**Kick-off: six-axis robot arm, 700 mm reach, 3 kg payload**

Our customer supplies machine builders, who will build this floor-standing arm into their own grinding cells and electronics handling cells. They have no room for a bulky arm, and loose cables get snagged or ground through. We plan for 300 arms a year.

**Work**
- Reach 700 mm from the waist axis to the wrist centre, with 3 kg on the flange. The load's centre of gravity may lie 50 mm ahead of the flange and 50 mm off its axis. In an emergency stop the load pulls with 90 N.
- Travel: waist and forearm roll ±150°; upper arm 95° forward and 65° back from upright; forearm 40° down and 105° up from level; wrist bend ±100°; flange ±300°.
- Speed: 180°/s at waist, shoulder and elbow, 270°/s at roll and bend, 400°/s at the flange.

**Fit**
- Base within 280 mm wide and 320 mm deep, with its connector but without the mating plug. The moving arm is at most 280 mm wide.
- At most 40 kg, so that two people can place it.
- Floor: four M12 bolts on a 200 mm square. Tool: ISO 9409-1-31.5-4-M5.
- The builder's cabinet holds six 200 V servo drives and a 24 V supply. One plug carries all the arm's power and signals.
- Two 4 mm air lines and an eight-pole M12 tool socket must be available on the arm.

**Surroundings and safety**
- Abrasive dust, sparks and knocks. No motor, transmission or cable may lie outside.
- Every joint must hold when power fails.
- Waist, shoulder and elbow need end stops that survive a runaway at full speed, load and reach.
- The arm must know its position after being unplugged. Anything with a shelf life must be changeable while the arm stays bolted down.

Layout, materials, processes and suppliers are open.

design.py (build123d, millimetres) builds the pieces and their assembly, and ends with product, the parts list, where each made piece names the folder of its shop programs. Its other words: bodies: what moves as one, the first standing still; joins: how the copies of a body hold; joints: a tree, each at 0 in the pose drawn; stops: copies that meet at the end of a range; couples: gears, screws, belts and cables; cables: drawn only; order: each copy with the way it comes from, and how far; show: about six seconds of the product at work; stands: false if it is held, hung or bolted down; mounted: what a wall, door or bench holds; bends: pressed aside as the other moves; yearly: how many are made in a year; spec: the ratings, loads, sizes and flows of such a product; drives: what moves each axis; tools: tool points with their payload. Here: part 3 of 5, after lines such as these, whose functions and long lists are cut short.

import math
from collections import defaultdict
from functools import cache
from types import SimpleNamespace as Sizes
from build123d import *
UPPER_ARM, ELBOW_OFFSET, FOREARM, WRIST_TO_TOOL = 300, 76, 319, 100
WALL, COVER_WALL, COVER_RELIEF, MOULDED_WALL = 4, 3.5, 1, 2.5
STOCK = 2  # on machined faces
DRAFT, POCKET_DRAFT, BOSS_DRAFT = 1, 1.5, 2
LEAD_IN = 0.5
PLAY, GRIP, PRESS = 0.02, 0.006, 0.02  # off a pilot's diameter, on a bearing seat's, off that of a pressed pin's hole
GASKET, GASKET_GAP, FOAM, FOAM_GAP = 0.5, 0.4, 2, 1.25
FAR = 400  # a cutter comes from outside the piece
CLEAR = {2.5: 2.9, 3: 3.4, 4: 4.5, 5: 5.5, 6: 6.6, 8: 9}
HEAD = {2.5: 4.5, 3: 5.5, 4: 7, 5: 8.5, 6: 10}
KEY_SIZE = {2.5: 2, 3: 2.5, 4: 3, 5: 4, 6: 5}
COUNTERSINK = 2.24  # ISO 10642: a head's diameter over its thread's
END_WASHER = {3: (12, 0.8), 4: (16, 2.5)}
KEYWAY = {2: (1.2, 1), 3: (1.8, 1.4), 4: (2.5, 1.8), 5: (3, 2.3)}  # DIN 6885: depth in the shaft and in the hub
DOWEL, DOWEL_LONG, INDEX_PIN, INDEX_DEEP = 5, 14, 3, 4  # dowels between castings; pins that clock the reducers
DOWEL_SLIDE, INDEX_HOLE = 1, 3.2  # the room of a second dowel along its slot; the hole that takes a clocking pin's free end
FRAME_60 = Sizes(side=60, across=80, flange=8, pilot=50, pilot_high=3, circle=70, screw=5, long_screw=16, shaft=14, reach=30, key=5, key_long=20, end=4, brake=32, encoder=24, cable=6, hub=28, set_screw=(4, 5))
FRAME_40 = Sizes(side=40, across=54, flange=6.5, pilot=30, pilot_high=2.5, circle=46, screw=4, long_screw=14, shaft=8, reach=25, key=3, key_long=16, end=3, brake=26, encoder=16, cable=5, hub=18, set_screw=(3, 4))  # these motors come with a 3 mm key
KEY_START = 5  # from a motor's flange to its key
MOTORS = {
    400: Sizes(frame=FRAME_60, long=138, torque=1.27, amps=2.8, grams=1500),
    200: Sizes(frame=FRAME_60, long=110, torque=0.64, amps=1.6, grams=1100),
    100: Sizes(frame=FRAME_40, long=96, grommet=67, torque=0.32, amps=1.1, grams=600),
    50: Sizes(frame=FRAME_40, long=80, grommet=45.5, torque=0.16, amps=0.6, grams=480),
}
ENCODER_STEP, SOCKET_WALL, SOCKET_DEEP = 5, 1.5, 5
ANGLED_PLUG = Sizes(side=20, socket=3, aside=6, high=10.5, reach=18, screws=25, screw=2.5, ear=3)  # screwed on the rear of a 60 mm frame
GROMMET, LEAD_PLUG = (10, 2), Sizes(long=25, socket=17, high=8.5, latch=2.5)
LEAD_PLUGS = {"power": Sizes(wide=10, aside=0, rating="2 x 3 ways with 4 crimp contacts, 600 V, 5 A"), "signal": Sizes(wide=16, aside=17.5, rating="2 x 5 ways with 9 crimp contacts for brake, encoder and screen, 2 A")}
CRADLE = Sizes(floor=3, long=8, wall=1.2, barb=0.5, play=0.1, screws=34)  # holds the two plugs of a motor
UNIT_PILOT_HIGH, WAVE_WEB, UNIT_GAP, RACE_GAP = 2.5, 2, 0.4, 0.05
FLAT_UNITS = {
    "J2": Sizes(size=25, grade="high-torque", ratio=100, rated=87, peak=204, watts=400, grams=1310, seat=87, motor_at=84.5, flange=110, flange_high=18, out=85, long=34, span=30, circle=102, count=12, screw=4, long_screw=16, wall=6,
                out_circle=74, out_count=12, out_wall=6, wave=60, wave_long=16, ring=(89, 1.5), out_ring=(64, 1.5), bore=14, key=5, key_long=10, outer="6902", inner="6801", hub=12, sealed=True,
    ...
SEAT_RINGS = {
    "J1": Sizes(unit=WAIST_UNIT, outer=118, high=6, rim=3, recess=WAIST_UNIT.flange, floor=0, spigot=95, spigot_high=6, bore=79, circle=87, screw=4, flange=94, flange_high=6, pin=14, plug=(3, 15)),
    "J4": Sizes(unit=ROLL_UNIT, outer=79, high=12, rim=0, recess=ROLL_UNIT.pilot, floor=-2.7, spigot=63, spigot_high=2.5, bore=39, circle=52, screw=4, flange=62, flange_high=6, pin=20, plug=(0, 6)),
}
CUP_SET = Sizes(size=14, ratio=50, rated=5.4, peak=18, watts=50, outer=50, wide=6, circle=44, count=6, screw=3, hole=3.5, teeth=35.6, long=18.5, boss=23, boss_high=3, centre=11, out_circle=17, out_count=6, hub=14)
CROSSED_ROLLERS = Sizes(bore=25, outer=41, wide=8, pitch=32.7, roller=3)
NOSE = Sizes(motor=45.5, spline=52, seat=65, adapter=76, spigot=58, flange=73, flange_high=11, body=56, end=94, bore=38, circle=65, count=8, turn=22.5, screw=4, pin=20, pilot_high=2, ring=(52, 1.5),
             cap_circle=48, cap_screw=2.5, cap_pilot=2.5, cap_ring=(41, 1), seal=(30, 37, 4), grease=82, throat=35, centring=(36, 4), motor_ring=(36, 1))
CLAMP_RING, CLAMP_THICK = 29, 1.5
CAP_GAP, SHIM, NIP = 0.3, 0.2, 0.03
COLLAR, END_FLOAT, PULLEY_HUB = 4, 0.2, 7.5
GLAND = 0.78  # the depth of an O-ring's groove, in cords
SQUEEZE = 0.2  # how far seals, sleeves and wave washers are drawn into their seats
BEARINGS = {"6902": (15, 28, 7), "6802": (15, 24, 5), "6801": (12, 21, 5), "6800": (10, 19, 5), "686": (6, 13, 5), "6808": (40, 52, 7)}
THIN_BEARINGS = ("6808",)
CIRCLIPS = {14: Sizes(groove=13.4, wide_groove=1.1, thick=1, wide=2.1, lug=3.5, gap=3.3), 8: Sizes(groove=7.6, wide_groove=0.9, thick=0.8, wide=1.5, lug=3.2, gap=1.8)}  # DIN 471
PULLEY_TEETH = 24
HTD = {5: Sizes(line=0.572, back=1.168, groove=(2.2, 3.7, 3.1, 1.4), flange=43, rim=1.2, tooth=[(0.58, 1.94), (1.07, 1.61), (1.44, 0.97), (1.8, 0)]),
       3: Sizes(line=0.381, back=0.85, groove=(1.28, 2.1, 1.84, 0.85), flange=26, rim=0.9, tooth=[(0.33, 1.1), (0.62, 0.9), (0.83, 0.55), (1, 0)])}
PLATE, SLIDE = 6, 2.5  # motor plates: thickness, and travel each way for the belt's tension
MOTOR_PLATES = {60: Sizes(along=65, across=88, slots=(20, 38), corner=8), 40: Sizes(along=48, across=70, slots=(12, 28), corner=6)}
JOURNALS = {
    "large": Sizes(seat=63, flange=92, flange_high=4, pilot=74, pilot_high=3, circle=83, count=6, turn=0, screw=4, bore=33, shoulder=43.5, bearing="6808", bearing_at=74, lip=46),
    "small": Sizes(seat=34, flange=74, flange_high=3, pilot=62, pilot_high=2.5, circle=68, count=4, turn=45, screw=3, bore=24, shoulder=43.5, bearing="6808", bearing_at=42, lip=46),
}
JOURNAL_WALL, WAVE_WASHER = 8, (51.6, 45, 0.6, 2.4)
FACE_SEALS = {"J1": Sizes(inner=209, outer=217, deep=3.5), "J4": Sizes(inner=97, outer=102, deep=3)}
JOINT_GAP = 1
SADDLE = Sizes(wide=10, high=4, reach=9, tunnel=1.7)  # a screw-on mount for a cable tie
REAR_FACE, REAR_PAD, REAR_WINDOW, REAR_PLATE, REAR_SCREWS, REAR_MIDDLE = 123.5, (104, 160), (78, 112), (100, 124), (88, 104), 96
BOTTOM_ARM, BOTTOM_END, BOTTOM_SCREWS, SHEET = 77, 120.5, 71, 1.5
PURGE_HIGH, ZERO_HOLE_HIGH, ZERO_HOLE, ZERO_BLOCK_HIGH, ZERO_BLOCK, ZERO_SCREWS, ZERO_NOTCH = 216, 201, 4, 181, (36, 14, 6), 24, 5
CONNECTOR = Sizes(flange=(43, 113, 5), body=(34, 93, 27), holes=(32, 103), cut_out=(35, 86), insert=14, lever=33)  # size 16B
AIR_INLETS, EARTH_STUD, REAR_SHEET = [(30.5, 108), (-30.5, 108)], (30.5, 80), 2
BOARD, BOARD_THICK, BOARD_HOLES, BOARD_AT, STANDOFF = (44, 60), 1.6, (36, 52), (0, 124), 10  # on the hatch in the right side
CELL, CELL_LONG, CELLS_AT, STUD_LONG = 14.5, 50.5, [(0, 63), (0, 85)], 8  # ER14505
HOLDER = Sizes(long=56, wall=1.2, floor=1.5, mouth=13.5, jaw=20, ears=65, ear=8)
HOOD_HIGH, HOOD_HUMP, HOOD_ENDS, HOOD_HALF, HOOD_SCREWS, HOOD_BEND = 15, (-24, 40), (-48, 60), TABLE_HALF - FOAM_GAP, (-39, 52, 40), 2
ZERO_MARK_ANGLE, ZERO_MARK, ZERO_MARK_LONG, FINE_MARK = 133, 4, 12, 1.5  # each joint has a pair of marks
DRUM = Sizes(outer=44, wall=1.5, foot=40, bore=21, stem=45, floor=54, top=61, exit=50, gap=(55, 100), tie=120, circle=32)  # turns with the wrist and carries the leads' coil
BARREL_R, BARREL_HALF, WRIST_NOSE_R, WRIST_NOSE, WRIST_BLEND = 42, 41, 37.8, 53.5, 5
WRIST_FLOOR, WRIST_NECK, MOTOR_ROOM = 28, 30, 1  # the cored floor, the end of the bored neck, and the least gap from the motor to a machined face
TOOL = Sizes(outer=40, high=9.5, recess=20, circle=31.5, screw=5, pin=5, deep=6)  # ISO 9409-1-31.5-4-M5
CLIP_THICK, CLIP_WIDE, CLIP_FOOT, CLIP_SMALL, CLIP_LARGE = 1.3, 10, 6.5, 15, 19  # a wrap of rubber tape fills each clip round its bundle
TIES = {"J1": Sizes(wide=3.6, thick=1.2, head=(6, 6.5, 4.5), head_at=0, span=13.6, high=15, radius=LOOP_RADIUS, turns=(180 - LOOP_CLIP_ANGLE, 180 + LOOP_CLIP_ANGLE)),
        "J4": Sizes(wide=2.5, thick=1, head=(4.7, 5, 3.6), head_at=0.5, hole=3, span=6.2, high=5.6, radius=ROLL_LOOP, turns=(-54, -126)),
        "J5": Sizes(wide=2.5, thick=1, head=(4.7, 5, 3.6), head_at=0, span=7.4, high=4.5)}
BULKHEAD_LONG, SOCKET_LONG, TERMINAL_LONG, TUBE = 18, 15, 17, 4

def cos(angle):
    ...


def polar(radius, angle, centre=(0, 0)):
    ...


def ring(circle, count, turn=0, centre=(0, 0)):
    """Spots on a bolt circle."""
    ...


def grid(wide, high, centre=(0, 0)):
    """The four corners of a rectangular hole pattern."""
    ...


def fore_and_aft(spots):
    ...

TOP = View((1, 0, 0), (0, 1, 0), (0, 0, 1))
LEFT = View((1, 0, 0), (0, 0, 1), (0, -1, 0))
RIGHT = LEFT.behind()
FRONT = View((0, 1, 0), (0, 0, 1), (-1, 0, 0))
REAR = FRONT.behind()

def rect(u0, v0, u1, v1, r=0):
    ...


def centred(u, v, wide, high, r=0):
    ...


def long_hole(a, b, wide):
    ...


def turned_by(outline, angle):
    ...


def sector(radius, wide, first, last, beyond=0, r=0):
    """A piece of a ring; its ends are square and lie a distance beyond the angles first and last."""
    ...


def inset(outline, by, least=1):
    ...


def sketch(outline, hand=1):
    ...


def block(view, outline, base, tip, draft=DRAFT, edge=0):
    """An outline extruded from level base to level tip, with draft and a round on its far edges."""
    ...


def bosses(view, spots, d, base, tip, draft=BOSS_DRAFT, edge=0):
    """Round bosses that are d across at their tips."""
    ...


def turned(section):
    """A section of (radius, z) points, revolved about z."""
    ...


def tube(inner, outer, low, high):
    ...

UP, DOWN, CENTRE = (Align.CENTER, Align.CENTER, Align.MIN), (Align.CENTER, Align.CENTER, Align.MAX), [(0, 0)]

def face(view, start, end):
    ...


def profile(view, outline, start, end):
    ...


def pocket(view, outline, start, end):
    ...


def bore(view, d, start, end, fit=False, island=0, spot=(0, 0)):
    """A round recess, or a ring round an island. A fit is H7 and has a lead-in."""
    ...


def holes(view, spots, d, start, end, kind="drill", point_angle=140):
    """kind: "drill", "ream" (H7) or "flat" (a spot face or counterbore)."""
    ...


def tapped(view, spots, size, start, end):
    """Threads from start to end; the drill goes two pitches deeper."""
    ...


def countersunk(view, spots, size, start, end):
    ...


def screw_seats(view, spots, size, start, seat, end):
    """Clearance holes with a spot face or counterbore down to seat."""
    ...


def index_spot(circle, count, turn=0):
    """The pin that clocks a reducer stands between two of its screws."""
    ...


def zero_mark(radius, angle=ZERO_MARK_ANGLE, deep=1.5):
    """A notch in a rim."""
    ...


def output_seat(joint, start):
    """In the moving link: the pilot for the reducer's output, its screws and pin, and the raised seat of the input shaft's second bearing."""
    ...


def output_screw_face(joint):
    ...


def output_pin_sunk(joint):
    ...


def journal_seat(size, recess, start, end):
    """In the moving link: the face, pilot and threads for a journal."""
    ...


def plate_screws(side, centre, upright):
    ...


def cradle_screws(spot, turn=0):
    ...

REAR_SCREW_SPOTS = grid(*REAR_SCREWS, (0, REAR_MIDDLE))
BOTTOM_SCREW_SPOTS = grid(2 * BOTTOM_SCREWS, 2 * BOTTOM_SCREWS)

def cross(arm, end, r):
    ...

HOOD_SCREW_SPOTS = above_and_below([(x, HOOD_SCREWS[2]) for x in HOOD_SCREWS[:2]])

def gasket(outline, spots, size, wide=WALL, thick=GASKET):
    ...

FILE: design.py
# ================================================================ wrist
NOSE_SCREW_SPOTS, NOSE_PIN_SPOT = ring(NOSE.circle, NOSE.count, NOSE.turn), [(NOSE.circle / 2, 0)]
ADAPTER_SCREW_SPOTS, WRIST_SCREW_SPOTS = NOSE_SCREW_SPOTS[::2], NOSE_SCREW_SPOTS[1::2]  # four screws hold the J6 drive together, four hold it on the wrist
DRUM_SCREW_SPOTS, DRUM_SEAT = ring(DRUM.circle, 2), JOURNALS["small"].bearing_at + BEARINGS[JOURNALS["small"].bearing][2]


@cache
def wrist_outside():
    """A barrel about J5 with a nose along J6."""
    with BuildPart() as body:
        for side in (LEFT, RIGHT):
            add(bosses(side, CENTRE, 2 * BARREL_R - 1, 0, BARREL_HALF + STOCK, DRAFT))
        add(bosses(FRONT, CENTRE, 2 * WRIST_NOSE_R, 1, WRIST_NOSE + STOCK, 0))
        fillet(body.edges().filter_by(GeomType.BSPLINE), WRIST_BLEND)
    return body.part


@cache
def wrist_room():
    """The core: the room for the J6 motor, round a boss for the J5 output."""
    journal = JOURNALS["small"]
    with BuildPart() as room:
        add(bosses(LEFT, CENTRE, 2 * (BARREL_R - WALL), -journal.seat + JOURNAL_WALL, WRIST_FLOOR, 0, 2))
        add(bosses(FRONT, CENTRE, NOSE.spigot - 2 * STOCK, WRIST_NOSE + STOCK + 1, 0, 0))
        add(bosses(RIGHT, CENTRE, journal.pilot - 2 * STOCK, 0, BARREL_HALF + STOCK + 1, 0))
        add(bosses(LEFT, CENTRE, FLAT_UNITS["J5"].out + 2 * WALL, WRIST_FLOOR + 1, output_screw_face("J5") - STOCK), mode=Mode.SUBTRACT)
    return room.part


@cache
def make_wrist_housing():
    unit, journal = FLAT_UNITS["J5"], JOURNALS["small"]
    ring_end = unit.seat - unit.flange_high - 1
    with BuildPart() as wrist:
        add(wrist_outside())
        add(wrist_room(), mode=Mode.SUBTRACT)
        for side in (LEFT, RIGHT):
            face(side, BARREL_HALF + STOCK, BARREL_HALF)
        bore(LEFT, unit.flange + 2, BARREL_HALF, ring_end)
        output_seat("J5", ring_end)
        pocket(LEFT, zero_mark(BARREL_R - 0.5, 90, 1), BARREL_HALF, BARREL_HALF - 6)
        journal_seat("small", journal.flange + 1, BARREL_HALF, journal.seat - 14)
        bore(LEFT, journal.pilot - 0.5, output_screw_face("J5") - STOCK, output_screw_face("J5"))
        face(FRONT, WRIST_NOSE + STOCK, WRIST_NOSE)
        bore(FRONT, NOSE.spigot, WRIST_NOSE, WRIST_NECK, fit=True)
        holes(FRONT, CENTRE, FRAME_40.side - 2 * (ENCODER_STEP - MOTOR_ROOM), 0, NOSE.motor - MOTORS[CUP_SET.watts].long - MOTOR_ROOM, "flat")
        tapped(FRONT.turned(), WRIST_SCREW_SPOTS, 4, WRIST_NOSE, WRIST_NOSE - 10.5)
        holes(FRONT, NOSE_PIN_SPOT, INDEX_HOLE, WRIST_NOSE, WRIST_NOSE - INDEX_DEEP - 1)
    return wrist.part


@cache
def make_cable_drum():
    """It is screwed on the small journal, and passes the lip of the right forearm half; its bore passes the J6 motor's plugs.
    Their leads leave through the gap in its rim, and are tied on through the slot beside it."""
    stem, bore, foot, rim = (JOURNALS["small"].bore - 0.4) / 2, DRUM.bore / 2, DRUM.foot / 2, DRUM.outer / 2
    with BuildPart() as drum:
        add(turned([(bore, DRUM.stem), (stem - 0.3, DRUM.stem), (stem, DRUM.stem + LEAD_IN), (stem, DRUM_SEAT), (foot, DRUM_SEAT), (foot, DRUM_SEAT + 1.5), (rim, DRUM.floor - 1.5), (rim, DRUM.top),
                    (rim - DRUM.wall, DRUM.top), (rim - DRUM.wall, DRUM.floor), (bore + 2, DRUM.floor), (bore, DRUM.floor - 2)]))
        add(block(TOP, sector(rim, 4 * DRUM.wall, -DRUM.gap[1], -DRUM.gap[0]), DRUM.floor, DRUM.top, 0), mode=Mode.SUBTRACT)
        add(block(TOP, turned_by(centred(rim, 0, 4 * DRUM.wall, TIES["J5"].wide + 1), -DRUM.tie), DRUM.floor, DRUM.floor + TIES["J5"].thick + 0.5, 0), mode=Mode.SUBTRACT)
        with Locations(DRUM_SCREW_SPOTS):
            Hole(CLEAR[3] / 2)
    return drum.part


# ================================================================ turned pieces, all but the wrist's nose and flange
def ring_profile(bore, low, high, outside, recess=None):
    """A ring with lead-ins. outside lists its (diameter, top level) from below; recess is the (diameter, floor) of a wider mouth on top."""
    r, mouth, floor = bore / 2, *((recess[0] / 2, recess[1]) if recess else (bore / 2, None))
    edge, steps = min(LEAD_IN, (outside[-1][0] / 2 - mouth) / 3), [point for (d, top), (after, _) in zip(outside, outside[1:]) for point in ((d / 2, top), (after / 2, top))]
    first, last = outside[0][0] / 2, outside[-1][0] / 2
    return [(r, low + LEAD_IN), (r + LEAD_IN, low), (first - LEAD_IN, low), (first, low + LEAD_IN), *steps, (last, high - edge), (last - edge, high), (mouth + edge, high), (mouth, high - edge),
            *([(mouth, floor), (r, floor)] if recess else [])]


def seat_ring_profile(joint):
    """z = 0 is the reducer's seat."""
    seat = SEAT_RINGS[joint]
    return ring_profile(seat.bore, -seat.high - seat.spigot_high, seat.rim, [(seat.spigot - PLAY, -seat.high), (seat.outer, seat.rim)], (seat.recess, seat.floor))


@cache
def make_seat_ring(joint):
    seat = SEAT_RINGS[joint]
    unit, low = seat.unit, -seat.high - seat.spigot_high
    with BuildPart() as piece:
        add(turned(seat_ring_profile(joint)))
        holes(TOP, ring(unit.circle, unit.count), CLEAR[unit.screw], 0, low - 1)
        holes(TOP, index_spot(unit.circle, unit.count), INDEX_PIN - PRESS, 0, -seat.high - 1, "ream")
        tapped(TOP, ring(seat.circle, 4), seat.screw, low, low + 8.5)
    return piece.part


def motor_flange_profile(joint):
    """z = 0 bears on the seat ring, and the motor on the underside."""
    seat = SEAT_RINGS[joint]
    return ring_profile(MOTORS[seat.unit.watts].frame.pilot, -seat.flange_high, UNIT_PILOT_HIGH, [(seat.flange, 0), (seat.bore - PLAY, UNIT_PILOT_HIGH)])


@cache
def make_motor_flange(joint):
    seat = SEAT_RINGS[joint]
    frame = MOTORS[seat.unit.watts].frame
    with BuildPart() as piece:
        add(turned(motor_flange_profile(joint)))
        holes(TOP, ring(seat.circle, 4), CLEAR[seat.screw], -seat.flange_high, 1)
        tapped(TOP, ring(frame.circle, 4, 45), frame.screw, -seat.flange_high, 2)
    return piece.part


# The wrist's nose; its pieces here, all but the centring ring, have z = 0 on J5.
CUP_SEAT = NOSE.spline + CUP_SET.wide
CUP_END = CUP_SEAT + CUP_SET.long
ROLLERS_LOW = CUP_END + CLAMP_THICK
ROLLERS_HIGH = ROLLERS_LOW + CROSSED_ROLLERS.wide
CAP_LOW, TOOL_LOW = ROLLERS_HIGH + NOSE.cap_pilot, WRIST_TO_TOOL - TOOL.high
NOSE_CAP_SPOTS = ring(NOSE.cap_circle, NOSE.count, NOSE.turn)
CUP_SCREW_SPOTS, CUP_PIN_SPOTS = ring(CUP_SET.out_circle, CUP_SET.out_count), ring(CUP_SET.out_circle, 2, 90)


def wrist_adapter_profile():
    """Its throat passes the wave generator; behind it lie the seats of the centring ring and of the motor's O-ring."""
    (size, cord), seat, floor = NOSE.motor_ring, NOSE.centring[0] / 2, NOSE.motor + NOSE.centring[1] + END_FLOAT
    gland, step = size / 2 + 1.3 * cord, NOSE.motor + GLAND * cord
    outside = ring_profile(NOSE.throat, NOSE.motor, NOSE.seat, [(NOSE.spigot - PLAY, WRIST_NOSE), (NOSE.adapter, NOSE.seat)], (CUP_SET.outer, NOSE.spline))[2:]
    return [(NOSE.throat / 2, floor), (seat, floor), (seat, step + 0.3), (seat + 0.3, step), (gland, step), (gland, NOSE.motor + 0.2), (gland + 0.2, NOSE.motor), *outside]


def centring_ring_profile():
    outer, high = NOSE.centring
    return ring_profile(FRAME_40.pilot, 0, high, [(outer - PLAY, high)])


@cache
def make_centring_ring():
    """It centres the J6 motor's pilot in the adapter, and comes out with the motor and the wave generator."""
    return turned(centring_ring_profile())


@cache
def make_wrist_adapter():
    """The orange ring: it carries the J6 motor and the circular spline."""
    with BuildPart() as adapter:
        add(turned(wrist_adapter_profile()))
        bore(TOP, CUP_SET.teeth + 1, NOSE.spline, NOSE.spline - 1)
        tapped(TOP, ADAPTER_SCREW_SPOTS, NOSE.screw, NOSE.seat, WRIST_NOSE - 2)
        holes(TOP, WRIST_SCREW_SPOTS, CLEAR[NOSE.screw], NOSE.seat, WRIST_NOSE - 1)
        holes(TOP, NOSE_PIN_SPOT, INDEX_PIN - PRESS, NOSE.seat, WRIST_NOSE - 1, "ream")
        tapped(TOP, ring(CUP_SET.circle, CUP_SET.count), CUP_SET.screw, NOSE.spline, NOSE.motor - 1.5)
        tapped(TOP, ring(FRAME_40.circle, 4, 45), FRAME_40.screw, NOSE.motor, NOSE.spline + 1.5)
    return adapter.part


def bearing_housing_profile():
    (size, cord), top, seat = NOSE.cap_ring, CAP_LOW - CAP_GAP, CROSSED_ROLLERS.outer / 2
    gland, step = size / 2 + 1.3 * cord, CAP_LOW - GLAND * cord
    outside = ring_profile(NOSE.bore, NOSE.seat - NOSE.pilot_high, top, [(CUP_SET.outer - PLAY, NOSE.seat), (NOSE.flange, NOSE.seat + NOSE.flange_high), (NOSE.body, top)])[:-2]
    return [*outside, (gland + 0.2, top), (gland, top - 0.2), (gland, step), (seat + 0.3, step), (seat, step - 0.3), (seat, ROLLERS_LOW), (NOSE.bore / 2, ROLLERS_LOW)]


@cache
def make_bearing_housing():
    (size, cord), top = NOSE.ring, CAP_LOW - CAP_GAP
    with BuildPart() as housing:
        add(turned(bearing_housing_profile()))
        holes(TOP, NOSE_SCREW_SPOTS, CLEAR[NOSE.screw], NOSE.seat, NOSE.seat + NOSE.flange_high + 1)
        holes(TOP, NOSE_PIN_SPOT, INDEX_HOLE, NOSE.seat, NOSE.seat + INDEX_DEEP + 0.5)
        bore(TOP, size + 2.4 * cord, NOSE.seat, NOSE.seat + GLAND * cord, island=size - 0.5)
        tapped(TOP, NOSE_CAP_SPOTS, NOSE.cap_screw, top, top - 7.5)
        tapped(FRONT, [(0, NOSE.grease)], 3, NOSE.body / 2, CROSSED_ROLLERS.outer / 2 - 1.5)
    return housing.part


def bearing_cap_profile():
    """Its bore is the seat of the lip seal."""
    _, seat, wide = NOSE.seal
    floor = ROLLERS_HIGH + wide
    outside = ring_profile(seat, ROLLERS_HIGH, NOSE.end, [(CROSSED_ROLLERS.outer - PLAY, CAP_LOW), (NOSE.body, NOSE.end)], (TOOL.outer + 0.6, floor))[:-1]
    return [*outside, (seat / 2 + LEAD_IN, floor), (seat / 2, floor - LEAD_IN)]


@cache
def make_bearing_cap():
    with BuildPart() as cap:
        add(turned(bearing_cap_profile()))
        screw_seats(TOP, NOSE_CAP_SPOTS, NOSE.cap_screw, NOSE.end, NOSE.end - NOSE.cap_screw, ROLLERS_HIGH - 1)
        pocket(TOP, long_hole((0, TOOL.outer / 2 - 1), (0, TOOL.outer / 2 + 3), FINE_MARK), NOSE.end, NOSE.end - 0.4)
    return cap.part


def shaft_levels(joint):
    """Along an input shaft from the reducer's seat: its ends, the circlip's face, and the middles of both keys."""
    unit = FLAT_UNITS[joint]
    top = unit.pulley_at + unit.pulley_long - unit.recess - END_FLOAT
    return Sizes(top=top, end=-unit.span - BEARINGS[unit.inner][2], clip=-COLLAR - unit.wave_long, keys=((unit.pulley_at + top) / 2, -COLLAR - unit.wave_long / 2))


def input_shaft_profile(joint, grooved=True, stock=0):
    """stock is left on the bearings' seats for grinding."""
    unit, at, edge = FLAT_UNITS[joint], shaft_levels(joint), 0.3
    clip, hub, outer, inner = CIRCLIPS[unit.bore], (unit.bore - PLAY) / 2, (BEARINGS[unit.outer][0] + GRIP) / 2 + stock, (BEARINGS[unit.inner][0] + GRIP) / 2 + stock
    collar, stub = BEARINGS[unit.outer][0] / 2 + 1.4, (unit.stub - PLAY) / 2
    groove = [(hub, at.clip - clip.wide_groove), (clip.groove / 2, at.clip - clip.wide_groove), (clip.groove / 2, at.clip), (hub, at.clip)] if grooved else []
    return [(0, at.end), (inner - stock - LEAD_IN, at.end), (inner, at.end + LEAD_IN + stock), (inner, -unit.span), (hub - edge, -unit.span), (hub, edge - unit.span), *groove, (hub, -COLLAR), (collar, -COLLAR),
            (collar, 0), (outer, 0), (outer, unit.pulley_at - edge - 2 * stock), (outer - stock - 0.15, unit.pulley_at), (stub, unit.pulley_at), (stub, at.top - edge), (stub - edge, at.top), (0, at.top)]


def key_outline(wide, long, middle=0):
    return long_hole((0, middle - (long - wide) / 2), (0, middle + (long - wide) / 2), wide)


@cache
def make_input_shaft(joint):
    unit, at = FLAT_UNITS[joint], shaft_levels(joint)
    end = MOTORS[unit.watts].frame.end
    with BuildPart() as shaft:
        add(turned(input_shaft_profile(joint)))
        for middle, d, (wide, long) in zip(at.keys, (unit.stub, unit.bore), (unit.stub_key, (unit.key, unit.key_long))):
            pocket(REAR, key_outline(wide, long, middle), d / 2, d / 2 - KEYWAY[wide][0])
        tapped(TOP, CENTRE, end, at.top, at.top - 2.6 * end)
    return shaft.part


def journal_profile(size, stock=0):
    """z = 0 is the face of the flange that bears on the moving link; stock is left on the bearing's seat for grinding."""
    journal = JOURNALS[size]
    seat, shoulder = (BEARINGS[journal.bearing][0] + GRIP) / 2, journal.bearing_at - journal.seat
    bore, pilot, rim, low, top = journal.bore / 2, (journal.pilot - PLAY) / 2, journal.flange / 2, -journal.pilot_high, shoulder + BEARINGS[journal.bearing][2]
    return [(bore, top - 0.8), (bore, low + 1.5), (bore + 1.5, low), (pilot - LEAD_IN, low), (pilot, low + LEAD_IN), (pilot, 0), (rim, 0), (rim, journal.flange_high - LEAD_IN), (rim - LEAD_IN, journal.flange_high),
            (journal.shoulder / 2, journal.flange_high), (journal.shoulder / 2, shoulder), (seat + stock, shoulder), (seat + stock, top - LEAD_IN - stock), (seat - LEAD_IN, top), (bore + 0.8, top)]


@cache
def make_journal(size):
    journal = JOURNALS[size]
    with BuildPart() as piece:
        add(turned(journal_profile(size)))
        holes(TOP, ring(journal.circle, journal.count, journal.turn), CLEAR[journal.screw], journal.flange_high, -journal.pilot_high - 1)
        if size == "small":
            tapped(TOP, DRUM_SCREW_SPOTS, 3, DRUM_SEAT - journal.seat, DRUM_SEAT - journal.seat - 6.5)
    return piece.part


def tool_flange_profile(stock=0):
    """ISO 9409-1-31.5-4-M5. The lip seal runs on its neck, its stub stands in the crossed roller bearing, and its pilot in the flexspline; stock is left on the neck for grinding."""
    pilot, stub, rim, recess, low = (CUP_SET.centre - PLAY) / 2, (CROSSED_ROLLERS.bore - GRIP) / 2, (TOOL.outer - PLAY) / 2, TOOL.recess / 2, CUP_END - CUP_SET.boss_high + 0.5
    neck, shoulder, foot, top = NOSE.seal[0] / 2, ROLLERS_HIGH + SHIM, ROLLERS_LOW + NIP, WRIST_TO_TOOL
    return [(0, low), (pilot - LEAD_IN, low), (pilot, low + LEAD_IN), (pilot, foot), (stub - LEAD_IN, foot), (stub, foot + LEAD_IN), (stub, shoulder),
            (neck - 0.4, shoulder), (neck + stock, shoulder + 0.4 + stock), (neck + stock, TOOL_LOW),
            (rim - LEAD_IN, TOOL_LOW), (rim, TOOL_LOW + LEAD_IN), (rim, top - LEAD_IN), (rim - LEAD_IN, top), (recess + LEAD_IN, top), (recess, top - LEAD_IN), (recess, top - TOOL.deep), (0, top - TOOL.deep)]


@cache
def make_tool_flange():
    foot, top = ROLLERS_LOW + NIP, WRIST_TO_TOOL
    with BuildPart() as flange:
        add(turned(tool_flange_profile()))
        holes(TOP, CENTRE, HEAD[FRAME_40.end] + 1.5, CUP_END - CUP_SET.boss_high, CUP_END)
        tapped(TOP, CUP_SCREW_SPOTS, CUP_SET.screw, foot, foot + 9)
        holes(TOP, CUP_PIN_SPOTS, INDEX_PIN - PRESS, foot, foot + 5, "ream")
        tapped(TOP, ring(TOOL.circle, 4, 45), TOOL.screw, top, top - TOOL.deep - 0.5)
        holes(TOP, [(0, TOOL.circle / 2)], TOOL.pin, top, top - TOOL.deep, "ream")
        pocket(TOP, long_hole((0, TOOL.outer / 2 - 0.5), (0, TOOL.outer / 2 + 3), FINE_MARK), top, top - 0.4)
    return flange.part


# ================================================================ plates
@cache
def make_zero_block():
    wide, high, thick = ZERO_BLOCK
    with BuildPart() as piece:
        Box(2 * wide, 2 * high, 4 * thick)
        face(TOP, 2 * thick, thick)
        profile(TOP, centred(0, 0, wide, high, 4), thick, 0)
        face(TOP, -2 * thick, 0)
        pocket(TOP, centred(0, 0, ZERO_NOTCH, high + 2 * ZERO_NOTCH), thick, thick / 2)
        holes(TOP, fore_and_aft([(ZERO_SCREWS / 2, 0)]), CLEAR[4], thick, -1)
    return piece.part


def flat_plate(outline, thick, rounds=(), windows=()):
    """A laser-cut plate; rounds are (diameter, spots)."""
    with BuildPart() as plate:
        with BuildSketch():
            add(sketch(outline))
            for window in windows:
                add(sketch(window), mode=Mode.SUBTRACT)
            for d, spots in rounds:
                with Locations(spots):
                    Circle(d / 2, mode=Mode.SUBTRACT)
        extrude(amount=thick)
    return plate.part


@cache
def motor_plate_blank(side):
    """It slides along x to tension the belt."""
    plate, frame = MOTOR_PLATES[side], FRAME_60 if side == 60 else FRAME_40
    slots = [long_hole((u - SLIDE, v), (u + SLIDE, v), CLEAR[4]) for u, v in plate_screws(side, (0, 0), False)]
    return flat_plate(centred(0, 0, plate.along, plate.across, plate.corner), PLATE, [(frame.pilot + 0.2, CENTRE)], slots)


@cache
def make_motor_plate(side):
    frame = FRAME_60 if side == 60 else FRAME_40
    with BuildPart() as plate:
        add(motor_plate_blank(side))
        tapped(TOP, ring(frame.circle, 4, 45), frame.screw, PLATE, -2)
    return plate.part


@cache
def clamp_ring_blank():
    return flat_plate(centred(0, 0, CLAMP_RING, CLAMP_RING, CLAMP_RING / 2), CLAMP_THICK, [(CUP_SET.centre + 0.3, CENTRE)])


@cache
def make_clamp_ring():
    """One lies on each side of the flexspline's boss."""
    with BuildPart() as piece:
        add(clamp_ring_blank())
        holes(TOP, CUP_SCREW_SPOTS, CLEAR[CUP_SET.screw], CLAMP_THICK, -1)
        holes(TOP, CUP_PIN_SPOTS, INDEX_PIN + 0.3, CLAMP_THICK, -1)
    return piece.part


BOARD_SCREW_SPOTS = grid(*BOARD_HOLES[::-1], BOARD_AT)
HOLDER_STUD_SPOTS = fore_and_aft([(HOLDER.ears / 2, v) for _, v in CELLS_AT])
PLATE_OUTLINE, PLATE_SEAT = centred(0, REAR_MIDDLE, *REAR_PLATE, 12), REAR_FACE + FOAM_GAP
CONNECTOR_SCREW_SPOTS = grid(*CONNECTOR.holes, (0, REAR_MIDDLE))


@cache
def make_bottom_plate():
    return flat_plate(cross(BOTTOM_ARM, BOTTOM_END, 5), SHEET, [(CLEAR[4], BOTTOM_SCREW_SPOTS)])


@cache
def make_bottom_gasket():
    return gasket(cross(BOTTOM_ARM + 1, BOTTOM_END + 0.5, 5.5), BOTTOM_SCREW_SPOTS, 4, 6)


@cache
def make_battery_hatch():
    """It carries the encoders' cells and their board."""
    return flat_plate(PLATE_OUTLINE, REAR_SHEET, [(CLEAR[4], REAR_SCREW_SPOTS), (3, HOLDER_STUD_SPOTS), (CLEAR[3], BOARD_SCREW_SPOTS)])


@cache
def make_window_gasket():
    """Under the connector plate and the hatch."""
    return gasket(PLATE_OUTLINE, REAR_SCREW_SPOTS, 4, (REAR_PLATE[1] - REAR_WINDOW[1]) / 2, FOAM)


@cache
def make_connector_plate():
    """With the cut-out of a size 16B bulkhead housing."""
    rounds = [(CLEAR[4], REAR_SCREW_SPOTS + CONNECTOR_SCREW_SPOTS + [EARTH_STUD]), (12.2, AIR_INLETS)]
    return flat_plate(PLATE_OUTLINE, REAR_SHEET, rounds, [centred(0, REAR_MIDDLE, *CONNECTOR.cut_out, 2)])


def hood_section(thick):
    (left, right), (first, last), outer, under = HOOD_HUMP, HOOD_ENDS, HOOD_BEND + SHEET, HOOD_HIGH - SHEET
    inside = [(first, 0, 0), (left, 0, outer), (left, under, HOOD_BEND), (right, under, HOOD_BEND), (right, 0, outer), (last, 0, 0)]
    return inside + [(last, thick, 0), (right + thick, thick, HOOD_BEND), (right + thick, under + thick, HOOD_BEND + thick), (left - thick, under + thick, HOOD_BEND + thick), (left - thick, thick, HOOD_BEND), (first, thick, 0)]


@cache
def make_hood_seal():
    """Stuck on each cheek, where the hood's end meets it."""
    return flat_plate(hood_section(WALL), FOAM)


@cache
def make_motor_hood():
    """A hat section over the J2 motor; z = 0 lies on the turntable."""
    with BuildPart() as hood:
        add(block(LEFT, hood_section(SHEET), -HOOD_HALF, HOOD_HALF, 0))
        with Locations(HOOD_SCREW_SPOTS):
            Hole(CLEAR[4] / 2)
    return hood.part


@cache
def make_battery_board():
    """Joins the two cells through diodes, and has a socket for the turn counter of each encoder."""
    return flat_plate(centred(0, 0, *BOARD, 3), BOARD_THICK, [(3.2, grid(*BOARD_HOLES))])


# ================================================================ bought units, all but the wrist's nose and the outer fittings
def drilled(body, *patterns):
    """A body less plain holes, each pattern (spots, diameter, from z, to z)."""
    with BuildPart() as piece:
        add(body)
        for spots, d, start, end in patterns:
            add(bosses(TOP, spots, d, start, end, 0), mode=Mode.SUBTRACT)
    return piece.part


def hexagon(across, low, high):
    return block(TOP, [(*polar(across / 2 / cos(30), 60 * k), 0) for k in range(6)], low, high, 0)


def keyed_bore(d, key, low, high):
    """A hub's bore with lead-ins and a DIN 6885 keyway toward +x."""
    with BuildPart() as cutter:
        add(turned([(0, low), (d / 2 + 0.3, low), (d / 2, low + 0.3), (d / 2, high - 0.3), (d / 2 + 0.3, high), (0, high)]))
        add(block(TOP, rect(0, -key / 2 - PLAY / 2, d / 2 + KEYWAY[key][1], key / 2 + PLAY / 2), low, high, 0))
    return cutter.part


def ring_groove(size, level):
    """For an O-ring (bore, cord), sunk into a face that looks down from level."""
    bore, cord = size
    return tube(bore - 0.5, bore + 2.4 * cord, level, level + GLAND * cord)


PLUG_SPOT, PLUG_THREAD = (0, -ANGLED_PLUG.aside), 6.5
PLUG_SCREW_SPOTS = ring(ANGLED_PLUG.screws, 2, 90, PLUG_SPOT)


def motor_rotor_profile(watts, gap=0):
    """Shaft, magnets, brake disc and code disc; with a gap, the room in which they turn."""
    motor, frame = MOTORS[watts], MOTORS[watts].frame
    brake, wide = frame.brake + frame.encoder - motor.long, UNIT_GAP if gap else 0
    shaft, tail = frame.shaft / 2 + gap, frame.shaft / 3 + gap
    disc = lambda r, top, thick, before, after, play: [(before, top + play), (r + wide, top + play), (r + wide, top - thick - play), (after, top - thick - play)]
    steps = disc(frame.side / 4, -frame.flange - 4, -brake - frame.flange - 10, shaft, tail, gap) + disc(frame.side / 3, brake - 8, 3, tail, tail, wide) + disc(frame.side / 5, brake - frame.brake - 4, 1.5, tail, 0, wide)
    return [(0, frame.reach), (shaft - LEAD_IN, frame.reach), (shaft, frame.reach - LEAD_IN), *steps]


@cache
def make_motor_part(watts, part):
    """A servo motor's "stator", "brake", "encoder" or "rotor"; z = 0 is its flange, and key and cable point to +x."""
    motor, frame = MOTORS[watts], MOTORS[watts].frame
    half, relief = frame.side / 2, frame.circle / 2 * cos(45) - HEAD[frame.screw] / 2 - 0.4
    brake, encoder = frame.brake + frame.encoder - motor.long, frame.encoder - motor.long
    fluted = [corner for angle in (0, 90, 180, 270) for corner in turned_by([(half, -relief, 1), (half, relief, 1), (relief, relief, HEAD[frame.screw] / 2)], angle)]
    with BuildPart() as piece:
        if part == "rotor":
            add(turned(motor_rotor_profile(watts)))
            add(block(REAR, key_outline(frame.key, frame.key_long, KEY_START + frame.key_long / 2), frame.shaft / 2 - KEYWAY[frame.key][0], half, 0), mode=Mode.SUBTRACT)
            add(bosses(TOP, CENTRE, frame.end, frame.reach, frame.reach - 2.5 * frame.end, 0), mode=Mode.SUBTRACT)
            return piece.part
        if part == "stator":
            add(block(TOP, centred(0, 0, frame.side, frame.side), -frame.flange, 0, 0))
            Cylinder(frame.across / 2, 2 * frame.flange, mode=Mode.INTERSECT)
            add(bosses(TOP, ring(frame.circle, 4, 45), CLEAR[frame.screw], 0, -frame.flange, 0), mode=Mode.SUBTRACT)
            add(turned([(0, 0), ((frame.pilot - PLAY) / 2, 0), ((frame.pilot - PLAY) / 2, frame.pilot_high - LEAD_IN), (frame.pilot / 2 - LEAD_IN, frame.pilot_high), (0, frame.pilot_high)]))
            add(block(TOP, fluted, -frame.flange, brake, 0))
        elif part == "brake":
            add(block(TOP, fluted, brake, encoder, 0))
        else:
            add(bosses(TOP, CENTRE, frame.side - 2 * ENCODER_STEP, encoder, -motor.long, 0, 2))
        if part == ("encoder" if frame is FRAME_60 else "brake"):
            view, level, spot = socket_of(watts)
            if frame is FRAME_60:
                add(block(view, plug_flange(), level - 2 * ANGLED_PLUG.socket, level, 0))
                add([block(view, plug_section(), level - SOCKET_DEEP, level, 0), *bosses(view, PLUG_SCREW_SPOTS, ANGLED_PLUG.screw, level - PLUG_THREAD, level, 0)], mode=Mode.SUBTRACT)
            else:
                add(bosses(view, [spot], GROMMET[0], level - 2 * GROMMET[1], level, 0, 1))
        add(turned(motor_rotor_profile(watts, RACE_GAP)), mode=Mode.SUBTRACT)
    return piece.part


def socket_of(watts):
    """The side of a motor on which its socket or the grommet of its leads lies, and the level and spot of the mouth."""
    motor = MOTORS[watts]
    if motor.frame is FRAME_60:
        return TOP.behind(), motor.long + ANGLED_PLUG.socket, PLUG_SPOT
    return REAR, motor.frame.side / 2 + GROMMET[1], (0, -motor.grommet)

def plug_section():
    """One corner is left square, so that a plug fits one way only."""
    side = ANGLED_PLUG.side - 2 * SOCKET_WALL
    (u, v, _), *others = centred(*PLUG_SPOT, side, side, 3.5)
    return [(u, v, 1), *others]


def plug_flange():
    return centred(*PLUG_SPOT, ANGLED_PLUG.side, ANGLED_PLUG.screws + 6, 4)


@cache
def make_motor_plug(watts):
    """Drawn where it sits on its motor."""
    (view, level, (_, v)), half = socket_of(watts), ANGLED_PLUG.side / 2
    with BuildPart() as plug:
        add([block(view, plug_section(), level - SOCKET_DEEP, level, 0), block(view, plug_flange(), level, level + ANGLED_PLUG.ear, 0)])
        add(block(view, rect(-half, v - half, ANGLED_PLUG.reach, v + half, 2), level, level + ANGLED_PLUG.high, 0, 1))
        add(bosses(view, PLUG_SCREW_SPOTS, CLEAR[ANGLED_PLUG.screw], level, level + ANGLED_PLUG.ear, 0), mode=Mode.SUBTRACT)
    return plug.part


@cache
def make_lead_plug(kind):
    """The plug of a motor's lead, latched in the loom's socket, which lies toward +x."""
    half, end, high = LEAD_PLUGS[kind].wide / 2, LEAD_PLUG.long / 2, LEAD_PLUG.high
    with BuildPart() as plug:
        add(block(TOP, rect(end - LEAD_PLUG.socket, -half, end, half), 0, high, 0))
        add(block(TOP, rect(-end, 0.5 - half, 0, half - 0.5), 0.5, high - 0.5, 0))
        add(block(LEFT, [(-end / 2 - 2, high - 1, 0), (0, high - 1, 0), (0, high + 1, 0), (1 - end, high + LEAD_PLUG.latch, 0), (1 - end, high + 1.5, 0), (-end / 2 - 2, high + 1, 0)], -2, 2, 0))
    return plug.part


@cache
def make_plug_cradle():
    """Two pairs of barbed jaws, which hold a motor's plugs side by side along y."""
    floor, wall, top = CRADLE.floor, CRADLE.wall, CRADLE.floor + LEAD_PLUG.high + CRADLE.play
    sides = [(plug.aside + way * (plug.wide / 2 + CRADLE.play), way) for plug in LEAD_PLUGS.values() for way in (-1, 1)]
    with BuildPart() as cradle:
        with BuildSketch():
            add(sketch(long_hole(*cradle_screws((0, 0)), CRADLE.long)))
            add(sketch(rect(-CRADLE.long / 2, sides[0][0] - wall, CRADLE.long / 2, sides[-1][0] + wall)))
            with Locations(cradle_screws((0, 0))):
                Circle(CLEAR[3] / 2, mode=Mode.SUBTRACT)
        extrude(amount=floor)
        with BuildSketch(Plane.YZ):
            for at, way in sides:
                jaw = [(0, floor), (wall, floor), (wall, top + 2), (0.2, top + 2), (-CRADLE.barb, top + 0.4), (-CRADLE.barb, top), (0, top)]
                Polygon(*[(at + way * u, v) for u, v in jaw[::way]], align=None)
        extrude(amount=CRADLE.long / 2, both=True)
    return cradle.part


def plug_tip(watts):
    view, level, (u, v) = socket_of(watts)
    return view.point(level + ANGLED_PLUG.high / 2, (ANGLED_PLUG.reach, v)) if MOTORS[watts].frame is FRAME_60 else view.point(level, (u, v))


def motor_level(joint):
    """That of an in-line motor's flange, from its reducer's seat."""
    seat = SEAT_RINGS[joint]
    return -seat.high - seat.spigot_high - seat.flange_high


def wave_generator(frame, section, end):
    """It is keyed on a motor's shaft, and screwed against the shaft's end."""
    with BuildPart() as wave:
        add(turned(section))
        add([keyed_bore(frame.shaft, frame.key, section[0][1], end), *bosses(TOP, CENTRE, CLEAR[frame.end], end - 1, FAR, 0)], mode=Mode.SUBTRACT)
    return wave.part


@cache
def make_wave_generator(joint):
    """For J1 or J4, with its hub toward the motor; z = 0 is the reducer's seat."""
    seat = SEAT_RINGS[joint]
    frame, (low, high), rim = MOTORS[seat.unit.watts].frame, seat.plug, seat.unit.wave / 2
    hub, foot, end = frame.hub / 2 - 1, motor_level(joint) + KEY_START + 1, motor_level(joint) + frame.reach
    return wave_generator(frame, [(0, foot), (hub, foot), (hub, low), (rim, low), (rim, high), (hub, high), (hub, end + WAVE_WEB), (0, end + WAVE_WEB)], end)


def cup_output_profile(unit, gap=0):
    """The flexspline's outside, the crossed roller race and the output face; with a gap, the housing's inside."""
    wide, top = (UNIT_GAP, FAR) if gap else (0, unit.long)
    cup, race, out = unit.wave / 2 + 1 + wide, unit.out / 2 + 2 + gap, (unit.out - PLAY) / 2 + wide
    low, high = unit.body_high - 1 - unit.race - gap, unit.body_high - 1 + gap
    return [(cup, -FAR if gap else 0), (cup, low), (race, low), (race, high), (out, high), (out, top - LEAD_IN), (out - LEAD_IN, top), (0, top), (0, -FAR if gap else 0)]


def pin_hole(circle, count, level, way, proud=INDEX_DEEP):
    """For the free end of the pin that clocks a face of a reducer."""
    return index_spot(circle, count), INDEX_HOLE, level, level + way * (proud + 1)


@cache
def make_cup_reducer_part(joint, part):
    """The "housing" or "output" of the cup unit at J1 or J4; z = 0 is its seat."""
    unit = SEAT_RINGS[joint].unit
    rim, body = (unit.flange - PLAY) / 2, unit.body / 2
    pilot, low = ((unit.pilot - PLAY) / 2, -UNIT_PILOT_HIGH) if unit.pilot else (rim, 0)
    foot = [(0, low), (pilot - LEAD_IN, low), (pilot, low + LEAD_IN), *([(pilot, 0), (rim, 0)] if unit.pilot else [])]
    with BuildPart() as piece:
        if part == "output":
            add(drilled(turned(cup_output_profile(unit)), (CENTRE, unit.wave + 2 * UNIT_GAP, 0, unit.long - 13), (CENTRE, unit.centre, 0, FAR),
                        (ring(unit.out_circle, unit.out_count), unit.out_screw, unit.long, unit.long - unit.out_deep), pin_hole(unit.out_circle, unit.out_count, unit.long, -1)))
            add(ring_groove(unit.out_ring, unit.long - GLAND * unit.out_ring[1]), mode=Mode.SUBTRACT)
        else:
            add(drilled(turned([*foot, (rim, unit.flange_high - LEAD_IN), (rim - LEAD_IN, unit.flange_high), (body, unit.flange_high), (body, unit.body_high - LEAD_IN), (body - LEAD_IN, unit.body_high), (0, unit.body_high)]),
                        (ring(unit.circle, unit.count), CLEAR[unit.screw], 0, unit.flange_high), pin_hole(unit.circle, unit.count, 0, 1)))
            add([turned(cup_output_profile(unit, RACE_GAP)), ring_groove(unit.ring, 0)], mode=Mode.SUBTRACT)
    return piece.part


@cache
def make_cup_set_part(part):
    """The "circular spline", "flexspline" or "wave generator" at J6; z = 0 is on J5. The teeth are left out"""
    unit, teeth, wall = CUP_SET, CUP_SET.teeth / 2, 0.6
    if part == "circular spline":
        return drilled(turned(ring_profile(unit.teeth + 0.1, NOSE.spline, CUP_SEAT, [(unit.outer - PLAY, CUP_SEAT)])), (ring(unit.circle, unit.count), unit.hole, NOSE.spline, CUP_SEAT))
    if part == "flexspline":
        cup, boss, inside = teeth - 0.15, unit.boss / 2, CUP_END - unit.boss_high
        section = [(cup - wall, NOSE.spline), (cup, NOSE.spline), (cup, CUP_END - 2), (cup - 1.5, CUP_END - 0.5), (boss, CUP_END - 0.5), (boss, CUP_END), (unit.centre / 2, CUP_END), (unit.centre / 2, inside),
                   (boss, inside), (boss, CUP_END - 0.5 - wall), (cup - 1.8, CUP_END - 0.5 - wall), (cup - wall, CUP_END - 2.3)]
        return drilled(turned(section), (CUP_SCREW_SPOTS, unit.hole, inside, CUP_END), (CUP_PIN_SPOTS, INDEX_PIN, inside, CUP_END))
    rim, hub, low, end = teeth - 0.9, unit.hub / 2, NOSE.spline + 0.3, NOSE.motor + FRAME_40.reach
    return wave_generator(FRAME_40, [(0, low), (rim, low), (rim, CUP_SEAT), (hub, CUP_SEAT), (hub, end - 2.5), (hub - 1.8, end - 2.5), (hub - 1.8, end + WAVE_WEB), (0, end + WAVE_WEB)], end)


@cache
def make_crossed_roller_ring(part):
    """The row of rollers is drawn as one ridge on the inner ring; a seam shows where the outer ring is split."""
    rollers, edge = CROSSED_ROLLERS, 0.05 * CROSSED_ROLLERS.wide
    r, ridge, top, middle = rollers.pitch / 2, rollers.roller * cos(45), rollers.wide, rollers.wide / 2
    if part == "inner":
        bore, land = rollers.bore / 2, r - 0.25
        return turned([(bore, edge), (bore + edge, 0), (land, 0), (land, middle - ridge), (r, middle - ridge), (r + ridge, middle), (r, middle + ridge), (land, middle + ridge), (land, top), (bore + edge, top), (bore, top - edge)])
    rim, land, seam = rollers.outer / 2, r + 0.25, 0.02 * rollers.wide
    return turned([(land, 0), (rim - edge, 0), (rim, edge), (rim, middle - seam), (rim - edge, middle - seam), (rim - edge, middle + seam), (rim, middle + seam), (rim, top - edge), (rim - edge, top),
                   (land, top), (land, middle + ridge), (land + ridge, middle), (land, middle - ridge)])


def flat_output_profile(joint, gap=0):
    """The output's outside with its race, and the flexspline; with a gap, the housing's inside."""
    unit, wide = FLAT_UNITS[joint], UNIT_GAP if gap else 0
    out, race, cup, low, high = (unit.out - PLAY) / 2 + wide, unit.out / 2 + 1.5 + gap, unit.wave / 2 + 1 + wide, 2 - unit.flange_high - gap, gap - 5
    top = FAR if gap else -1
    return [(0, -unit.long), (out - LEAD_IN, -unit.long), (out, LEAD_IN - unit.long), (out, low), (race, low), (race, high), (cup, high), (cup, top), (0, top)]


def flat_unit_threads(joint, part):
    """(spots, size, from z, to z) of the housing's or the output's tapped holes."""
    unit = FLAT_UNITS[joint]
    if part == "housing":
        return ring(unit.circle, unit.count), unit.screw, 0, unit.wall - unit.long_screw - 1.5
    return ring(unit.out_circle, unit.out_count), unit.screw, -unit.long, unit.long_screw - unit.out_wall + 1.5 - unit.long


@cache
def make_flat_reducer_part(joint, part):
    """The "housing", "output" or "wave generator" of a flat unit; z = 0 is its seat, and the output lies below."""
    unit = FLAT_UNITS[joint]
    rim, low = (unit.flange - PLAY) / 2, -COLLAR - unit.wave_long
    with BuildPart() as piece:
        if part == "wave generator":
            hub, web = unit.bore / 2 + 5, -COLLAR - unit.wave_long / 2
            add(turned([(0, low), (hub, low), (hub, web), (unit.wave / 2, web), (unit.wave / 2, -COLLAR), (0, -COLLAR)]))
            add(keyed_bore(unit.bore, unit.key, low, -COLLAR), mode=Mode.SUBTRACT)
        elif part == "output":
            add(drilled(turned(flat_output_profile(joint)), (CENTRE, unit.wave + 2 * UNIT_GAP, 0, -FAR), flat_unit_threads(joint, part),
                        pin_hole(unit.out_circle, unit.out_count, -unit.long, 1, 2 * INDEX_DEEP - output_pin_sunk(joint))))
            add(ring_groove(unit.out_ring, -unit.long), mode=Mode.SUBTRACT)
        else:
            add(drilled(turned([(0, -unit.flange_high), (rim, -unit.flange_high), (rim, -LEAD_IN), (rim - LEAD_IN, 0), (0, 0)]), flat_unit_threads(joint, part), pin_hole(unit.circle, unit.count, 0, -1)))
            add([turned(flat_output_profile(joint, RACE_GAP)), ring_groove(unit.ring, -GLAND * unit.ring[1])], mode=Mode.SUBTRACT)
    return piece.part


def pitch_radius(joint):
    return PULLEY_TEETH * FLAT_UNITS[joint].pitch / (2 * math.pi)


def set_screw_foot(frame):
    return frame.shaft / 2 + frame.key - KEYWAY[frame.key][0]


@cache
def make_pulley(joint, hub):
    """HTD, with its keyway toward +x. The motor's has a hub below z = 0 with a set screw over the key, and no outer flange, so that the belt slides on."""
    unit, tip = FLAT_UNITS[joint], pitch_radius(joint) - HTD[FLAT_UNITS[joint].pitch].line
    belt, frame = HTD[unit.pitch], MOTORS[unit.watts].frame
    deep, mouth, floor, r = belt.groove
    with BuildSketch() as teeth:
        Circle(tip)
        with PolarLocations(tip, PULLEY_TEETH, 180 / PULLEY_TEETH):
            add(sketch([(0.3, -mouth / 2, 0), (0.3, mouth / 2, 0), (-deep, floor / 2, r), (-deep, -floor / 2, r)]), mode=Mode.SUBTRACT)
    with BuildPart() as pulley:
        extrude(teeth.sketch, amount=unit.pulley_long)
        with Locations([(0, 0, level) for level in ([0] if hub else [0, unit.pulley_long - belt.rim])]):
            Cylinder(belt.flange / 2, belt.rim, align=UP)
        if hub:
            Cylinder(frame.hub / 2, PULLEY_HUB, align=DOWN)
            add(bosses(REAR, [(0, -PULLEY_HUB / 2)], frame.set_screw[0], 0, frame.hub, 0), mode=Mode.SUBTRACT)
        elif unit.recess:
            add(bosses(TOP, CENTRE, END_WASHER[frame.end][0] + 1, unit.pulley_long, unit.pulley_long - unit.recess, 0), mode=Mode.SUBTRACT)
        add(keyed_bore(frame.shaft, frame.key, -PULLEY_HUB, unit.pulley_long) if hub else keyed_bore(unit.stub, unit.stub_key[0], 0, unit.pulley_long - unit.recess), mode=Mode.SUBTRACT)
    return pulley.part


def belt_teeth(joint):
    return PULLEY_TEETH + 2 * FLAT_UNITS[joint].centres // FLAT_UNITS[joint].pitch


@cache
def make_belt(joint):
    """Round the reducer's pulley at the origin and the motor's on +x."""
    unit, r = FLAT_UNITS[joint], pitch_radius(joint)
    belt, run = HTD[unit.pitch], unit.centres

    def point(along, out):
        way = 1 if along < run + math.pi * r else -1
        along %= run + math.pi * r
        u, v = (along - run / 2, r + out) if along < run else polar(r + out, 90 - math.degrees((along - run) / r), (run / 2, 0))
        return run / 2 + way * u, way * v

    tooth = [(-u, deep) for u, deep in belt.tooth[::-1]] + belt.tooth
    with BuildPart() as piece:
        with BuildSketch(Plane.XY.offset(-unit.belt / 2)):
            add(sketch(long_hole((0, 0), (run, 0), 2 * (r + belt.back))))
            Polygon(*[point((k + 0.5) * unit.pitch + u, -belt.line - deep) for k in range(belt_teeth(joint)) for u, deep in tooth][::-1], align=None, mode=Mode.SUBTRACT)
        extrude(amount=unit.belt)
    return piece.part


@cache
def make_bearing_ring(name, part):
    bore, outer, wide = BEARINGS[name]
    inside, r, edge = (bore + 0.32 * (outer - bore)) / 2, bore / 2 if part == "inner" else outer / 2, 0.3 if part == "inner" else -0.3
    race, gap = (inside, 0) if part == "inner" else (inside + 0.25, RACE_GAP)
    balls = [(race, 0.7 * wide + gap), (inside + 1.2 + gap, 0.7 * wide + gap), (inside + 1.2 + gap, 0.3 * wide - gap), (race, 0.3 * wide - gap)] if name in THIN_BEARINGS else []
    return turned([(race, 0), (r + edge, 0), (r, abs(edge)), (r, wide - abs(edge)), (r + edge, wide), (race, wide), *balls])


@cache
def make_face_seal(joint):
    """z = 0 lies in its groove, and its lip leans outward onto the other link."""
    seal = FACE_SEALS[joint]
    inner, outer, back, tip = seal.inner / 2, (seal.outer + SQUEEZE) / 2, seal.deep - 1.2, seal.deep + JOINT_GAP + SQUEEZE
    return turned([(inner, 0), (outer - 0.3, 0), (outer, 0.3), (outer, back), (inner + 0.9, back), (outer - 0.4, tip - 0.5), (outer - 0.9, tip), (inner, back + 0.3)])


@cache
def make_wave_washer():
    outer, inner, thick, high = WAVE_WASHER
    wave = lambda d: Edge.make_spline([(*polar(d / 2, 10 * k), (high + SQUEEZE - thick) / 2 * (1 + cos(30 * k))) for k in range(36)], periodic=True)
    with BuildPart() as washer:
        extrude(Face.make_surface_from_curves(wave(inner), wave(outer)), amount=thick, dir=(0, 0, 1))
    return washer.part


@cache
def make_shaft_seal(bore, seat, wide):
    """Its lip looks down, toward the grease."""
    shaft, outer = bore / 2, (seat + SQUEEZE) / 2
    return turned([(outer - 0.3, 0), (outer, 0.4), (outer, wide), (shaft + 0.9, wide), (shaft - SQUEEZE / 2, wide - 1.9), (shaft + 0.9, wide - 2.8), (shaft + 1.7, wide - 2.4), (shaft + 1.5, wide - 1.1), (outer - 1.2, wide - 1.1), (outer - 1.2, 0)])


@cache
def make_o_ring(bore, cord):
    with BuildPart() as piece:
        Torus((bore + cord) / 2, cord / 2)
    return piece.part


@cache
def make_key(wide, long):
    """It lies along z, with its underside on x = 0."""
    return block(REAR, key_outline(wide, long), 0, wide, 0)


@cache
def make_circlip(shaft):
    clip = CIRCLIPS[shaft]
    inner = clip.groove / 2
    with BuildPart() as piece:
        with BuildSketch():
            with Locations((0, 0.2 * clip.wide)):
                Circle(inner + 0.8 * clip.wide)
            Rectangle(clip.gap + 2 * clip.lug, inner + clip.lug, align=(Align.CENTER, Align.MAX))
            Circle(inner + clip.lug, mode=Mode.INTERSECT)
            Circle(inner, mode=Mode.SUBTRACT)
            Rectangle(clip.gap, 2 * inner, align=(Align.CENTER, Align.MAX), mode=Mode.SUBTRACT)
            with Locations(fore_and_aft([((clip.gap + clip.lug) / 2, -inner - clip.lug / 4)])):
                Circle(clip.lug / 5, mode=Mode.SUBTRACT)
        extrude(amount=clip.thick)
    return piece.part


@cache
def make_screw(kind, size, long):
    """ISO4762 (cap), ISO7380 (button), ISO10642 (countersunk) or ISO4026 (set)."""
    r, tip, rim = size / 2, 0.12 * size, COUNTERSINK * size / 2
    head = {"ISO4762": [(HEAD[size] / 2, 0), (HEAD[size] / 2, 0.9 * size), (HEAD[size] / 2 - 0.1 * size, size), (0, size)],
            "ISO7380": [(0.95 * size, 0), (0.95 * size, 0.1 * size), (0.8 * size, 0.3 * size), (0.45 * size, 0.55 * size), (0, 0.55 * size)], "ISO10642": [(rim, 0), (0, 0)], "ISO4026": [(0, 0)]}[kind]
    key = KEY_SIZE[size] * {"ISO4762": 1, "ISO7380": 0.8, "ISO10642": 0.8, "ISO4026": 0.6}[kind]
    with BuildPart() as screw:
        add(turned([(0, -long), (r - tip, -long), (r, tip - long), (r, r - rim if kind == "ISO10642" else 0), *head]))
        add(hexagon(key, head[-1][1] - 0.5 * size, head[-1][1]), mode=Mode.SUBTRACT)
    return screw.part


@cache
def make_nut(size, across, high):
    return drilled(hexagon(across, 0, high), (CENTRE, size, 0, high))


@cache
def make_washer(size, outer, thick):
    return tube(1.075 * size, outer, 0, thick)


@cache
def make_shim():
    return tube(CROSSED_ROLLERS.bore + 0.1, NOSE.seal[0], 0, SHIM)


@cache
def make_pin(d, long):
    return turned([(0, 0), (0.4 * d, 0), (d / 2, 0.1 * d), (d / 2, long - 0.1 * d), (0.4 * d, long), (0, long)])


@cache
def make_stud(size, long):
    return turned([(0, 0), (size / 2, 0), (size / 2, long - 0.12 * size), (0.38 * size, long), (0, long)])


@cache
def make_stop_pad(wide, high, long, corner=2):
    """It stands on z = 0 and is squeezed along y."""
    return block(TOP, centred(0, 0, wide, long, corner), 0, high, 0)


@cache
def make_cable_tie(joint, wall):
    """Round the cables that run along y on the wall's face, z = 0, and through two holes in the wall."""
    size = TIES[joint]
    half = (size.span - size.thick) / 2
    inside = [(half, -wall, 0.6), (half, size.high, 2.5), (-half, size.high, 2.5), (-half, -wall, 0.6)]
    with BuildPart() as tie:
        with BuildSketch(Plane.XZ):
            add(sketch(inset(inside, -size.thick)))
            add(sketch(inside), mode=Mode.SUBTRACT)
        extrude(amount=size.wide / 2, both=True)
        with Locations((size.head_at * size.span, 0, -wall)):
            Box(*size.head, align=DOWN)
    return tie.part


@cache
def make_tie_saddle():
    """The tie passes under it along y."""
    with BuildPart() as saddle:
        add(block(TOP, rect(-SADDLE.wide / 2, -SADDLE.wide / 2, SADDLE.reach + SADDLE.wide / 2, SADDLE.wide / 2, 3), 0, SADDLE.high, 0))
        Box(TIES["J1"].wide + 0.6, 2 * SADDLE.wide, SADDLE.tunnel, align=UP, mode=Mode.SUBTRACT)
        countersunk(TOP, [(SADDLE.reach, 0)], 3, SADDLE.high, -1)
    return saddle.part


def clip_high(d):
    return CLIP_THICK + d / 2


def clip_reach(d):
    return d / 2 + CLIP_FOOT


@cache
def make_cable_clip(d):
    """A P-clip with its screw at the origin; what it holds runs along y, on -x."""
    centre = (-clip_reach(d), clip_high(d))
    with BuildPart() as clip:
        with BuildSketch(Plane.XZ):
            with Locations(centre):
                Circle(d / 2 + CLIP_THICK)
            add(sketch(rect(-clip_reach(d), 0, CLIP_WIDE / 2, 2 * CLIP_THICK)))
            with Locations(centre):
                Circle(d / 2, mode=Mode.SUBTRACT)
        extrude(amount=CLIP_WIDE / 2, both=True)
        Hole(CLEAR[4] / 2)
    return clip.part


@cache
def make_connector_part(part):
    """A size 16B bulkhead "housing" with two levers, or its "insert"; z = 0 lies on the plate."""
    (wide, long, high), inner = CONNECTOR.body, [size - 1 for size in CONNECTOR.cut_out]
    with BuildPart() as piece:
        if part == "insert":
            add(block(TOP, centred(0, 0, inner[0] - 5, inner[1], 2), -CONNECTOR.insert, high - 3, 0))
            with Locations((0, 0, high - 3)), GridLocations(4, 6.5, 6, 12):
                Cylinder(1.2, 8, align=DOWN, mode=Mode.SUBTRACT)
        else:
            add([block(TOP, centred(0, 0, *CONNECTOR.flange[:2], 4), 0, CONNECTOR.flange[2], 0), block(TOP, centred(0, 0, wide + 4, long, 4), 0, high, 0)])
            add([block(TOP, centred(0, 0, inner[0] - 5, inner[1], 2), 0, high, 0), *bosses(TOP, grid(*CONNECTOR.holes), CLEAR[4], 0, high, 0)], mode=Mode.SUBTRACT)
            for way in (1, -1):
                arm = long_hole((way * (CONNECTOR.lever - 14), 13), (way * CONNECTOR.lever, high + 2), 7)
                add([block(REAR, arm, side * (wide / 2 + 2), side * (wide / 2 + 4), 0) for side in (1, -1)])
                add(bosses(REAR, [(way * (CONNECTOR.lever + 1), high + 3)], 4, -wide / 2 - 3, wide / 2 + 3, 0))
    return piece.part


@cache
def make_air_bulkhead():
    """A push-in union for 4 mm tube; z = 0 bears on the wall."""
    with BuildPart() as union:
        add([hexagon(14, 0, 3), turned([(0, -BULKHEAD_LONG), (5.4, -BULKHEAD_LONG), (6, 0.6 - BULKHEAD_LONG), (6, 0), (4.5, 0), (4.5, 5.5), (0, 5.5)])])
        Hole(2)
    return union.part


@cache
def make_tool_socket():
    """M12, A-coded, in an M16 x 1.5 shell; z = 0 bears on the wall."""
    with BuildPart() as socket:
        add(turned([(0, -SOCKET_LONG), (7.2, -SOCKET_LONG), (8, 0.8 - SOCKET_LONG), (8, 0), (10, 0), (10, 4), (6, 4), (6, -5), (4.2, -5), (4.2, 3.5), (0, 3.5)]))
        add(bosses(TOP, ring(5.5, 7) + CENTRE, 1, 4, -4, 0), mode=Mode.SUBTRACT)
    return socket.part


@cache
def make_purge_nipple():
    """Lets clean air into the pedestal, against grinding dust."""
    with BuildPart() as nipple:
        add([hexagon(10, 0, 3.5), turned([(0, -5), (2.5, -5), (2.5, 0), (2.4, 3.5), (2.4, 8), (3, 8), (2.2, 12), (0, 12)])])
        Hole(1.2)
    return nipple.part


@cache
def make_ring_terminal():
    with BuildPart() as terminal:
        add([tube(4.3, 8, 0, 0.8), block(TOP, rect(3, -2, 9, 2), 0, 0.8, 0), *bosses(REAR, [(0, 2.2)], 4.4, 7, TERMINAL_LONG, 0)])
    return terminal.part


CELL_HIGH = HOLDER.floor + CELL / 2


@cache
def make_cell():
    return bosses(REAR, CENTRE, CELL, -CELL_LONG / 2, CELL_LONG / 2, 0, 1)[0]


@cache
def make_cell_holder():
    """A tray with two snap jaws, and a spring contact on each end wall; the cell lies along x."""
    wide, wall = CELL + 2 * HOLDER.wall, HOLDER.wall
    with BuildPart() as holder:
        add(block(TOP, centred(0, 0, HOLDER.ears + HOLDER.ear, wide, 2), 0, HOLDER.floor, 0))
        add(block(TOP, centred(0, 0, HOLDER.jaw, wide), 0, CELL_HIGH + 4, 0))
        add(bosses(REAR, [(0, CELL_HIGH)], CELL - SQUEEZE, -HOLDER.jaw, HOLDER.jaw, 0) + [block(TOP, centred(0, 0, FAR, HOLDER.mouth), CELL_HIGH, FAR, 0)], mode=Mode.SUBTRACT)
        for side in (REAR, FRONT):
            add(block(side, rect(-wide / 2, 0, wide / 2, CELL_HIGH + 5), HOLDER.long / 2 - wall, HOLDER.long / 2, 0))
            add(bosses(side, [(0, CELL_HIGH)], 5, HOLDER.long / 2 - wall, CELL_LONG / 2 - SQUEEZE, 45))
        with Locations(fore_and_aft([(HOLDER.ears / 2, 0)])):
            Hole(CLEAR[3] / 2)
    return holder.part


# ================================================================ where each copy stands, on which body, and in what order
IVORY, ORANGE, GREY = "#d9d5c8 paint", "#f0541e paint", "#737679 paint"
CAST, MOULDED, MOULDED_GREY = "aluminium A356", "PC-ABS V0", "#737679 plastic"
LINKS = ["base", "shoulder", "upper arm", "elbow", "forearm", "wrist", "flange"]
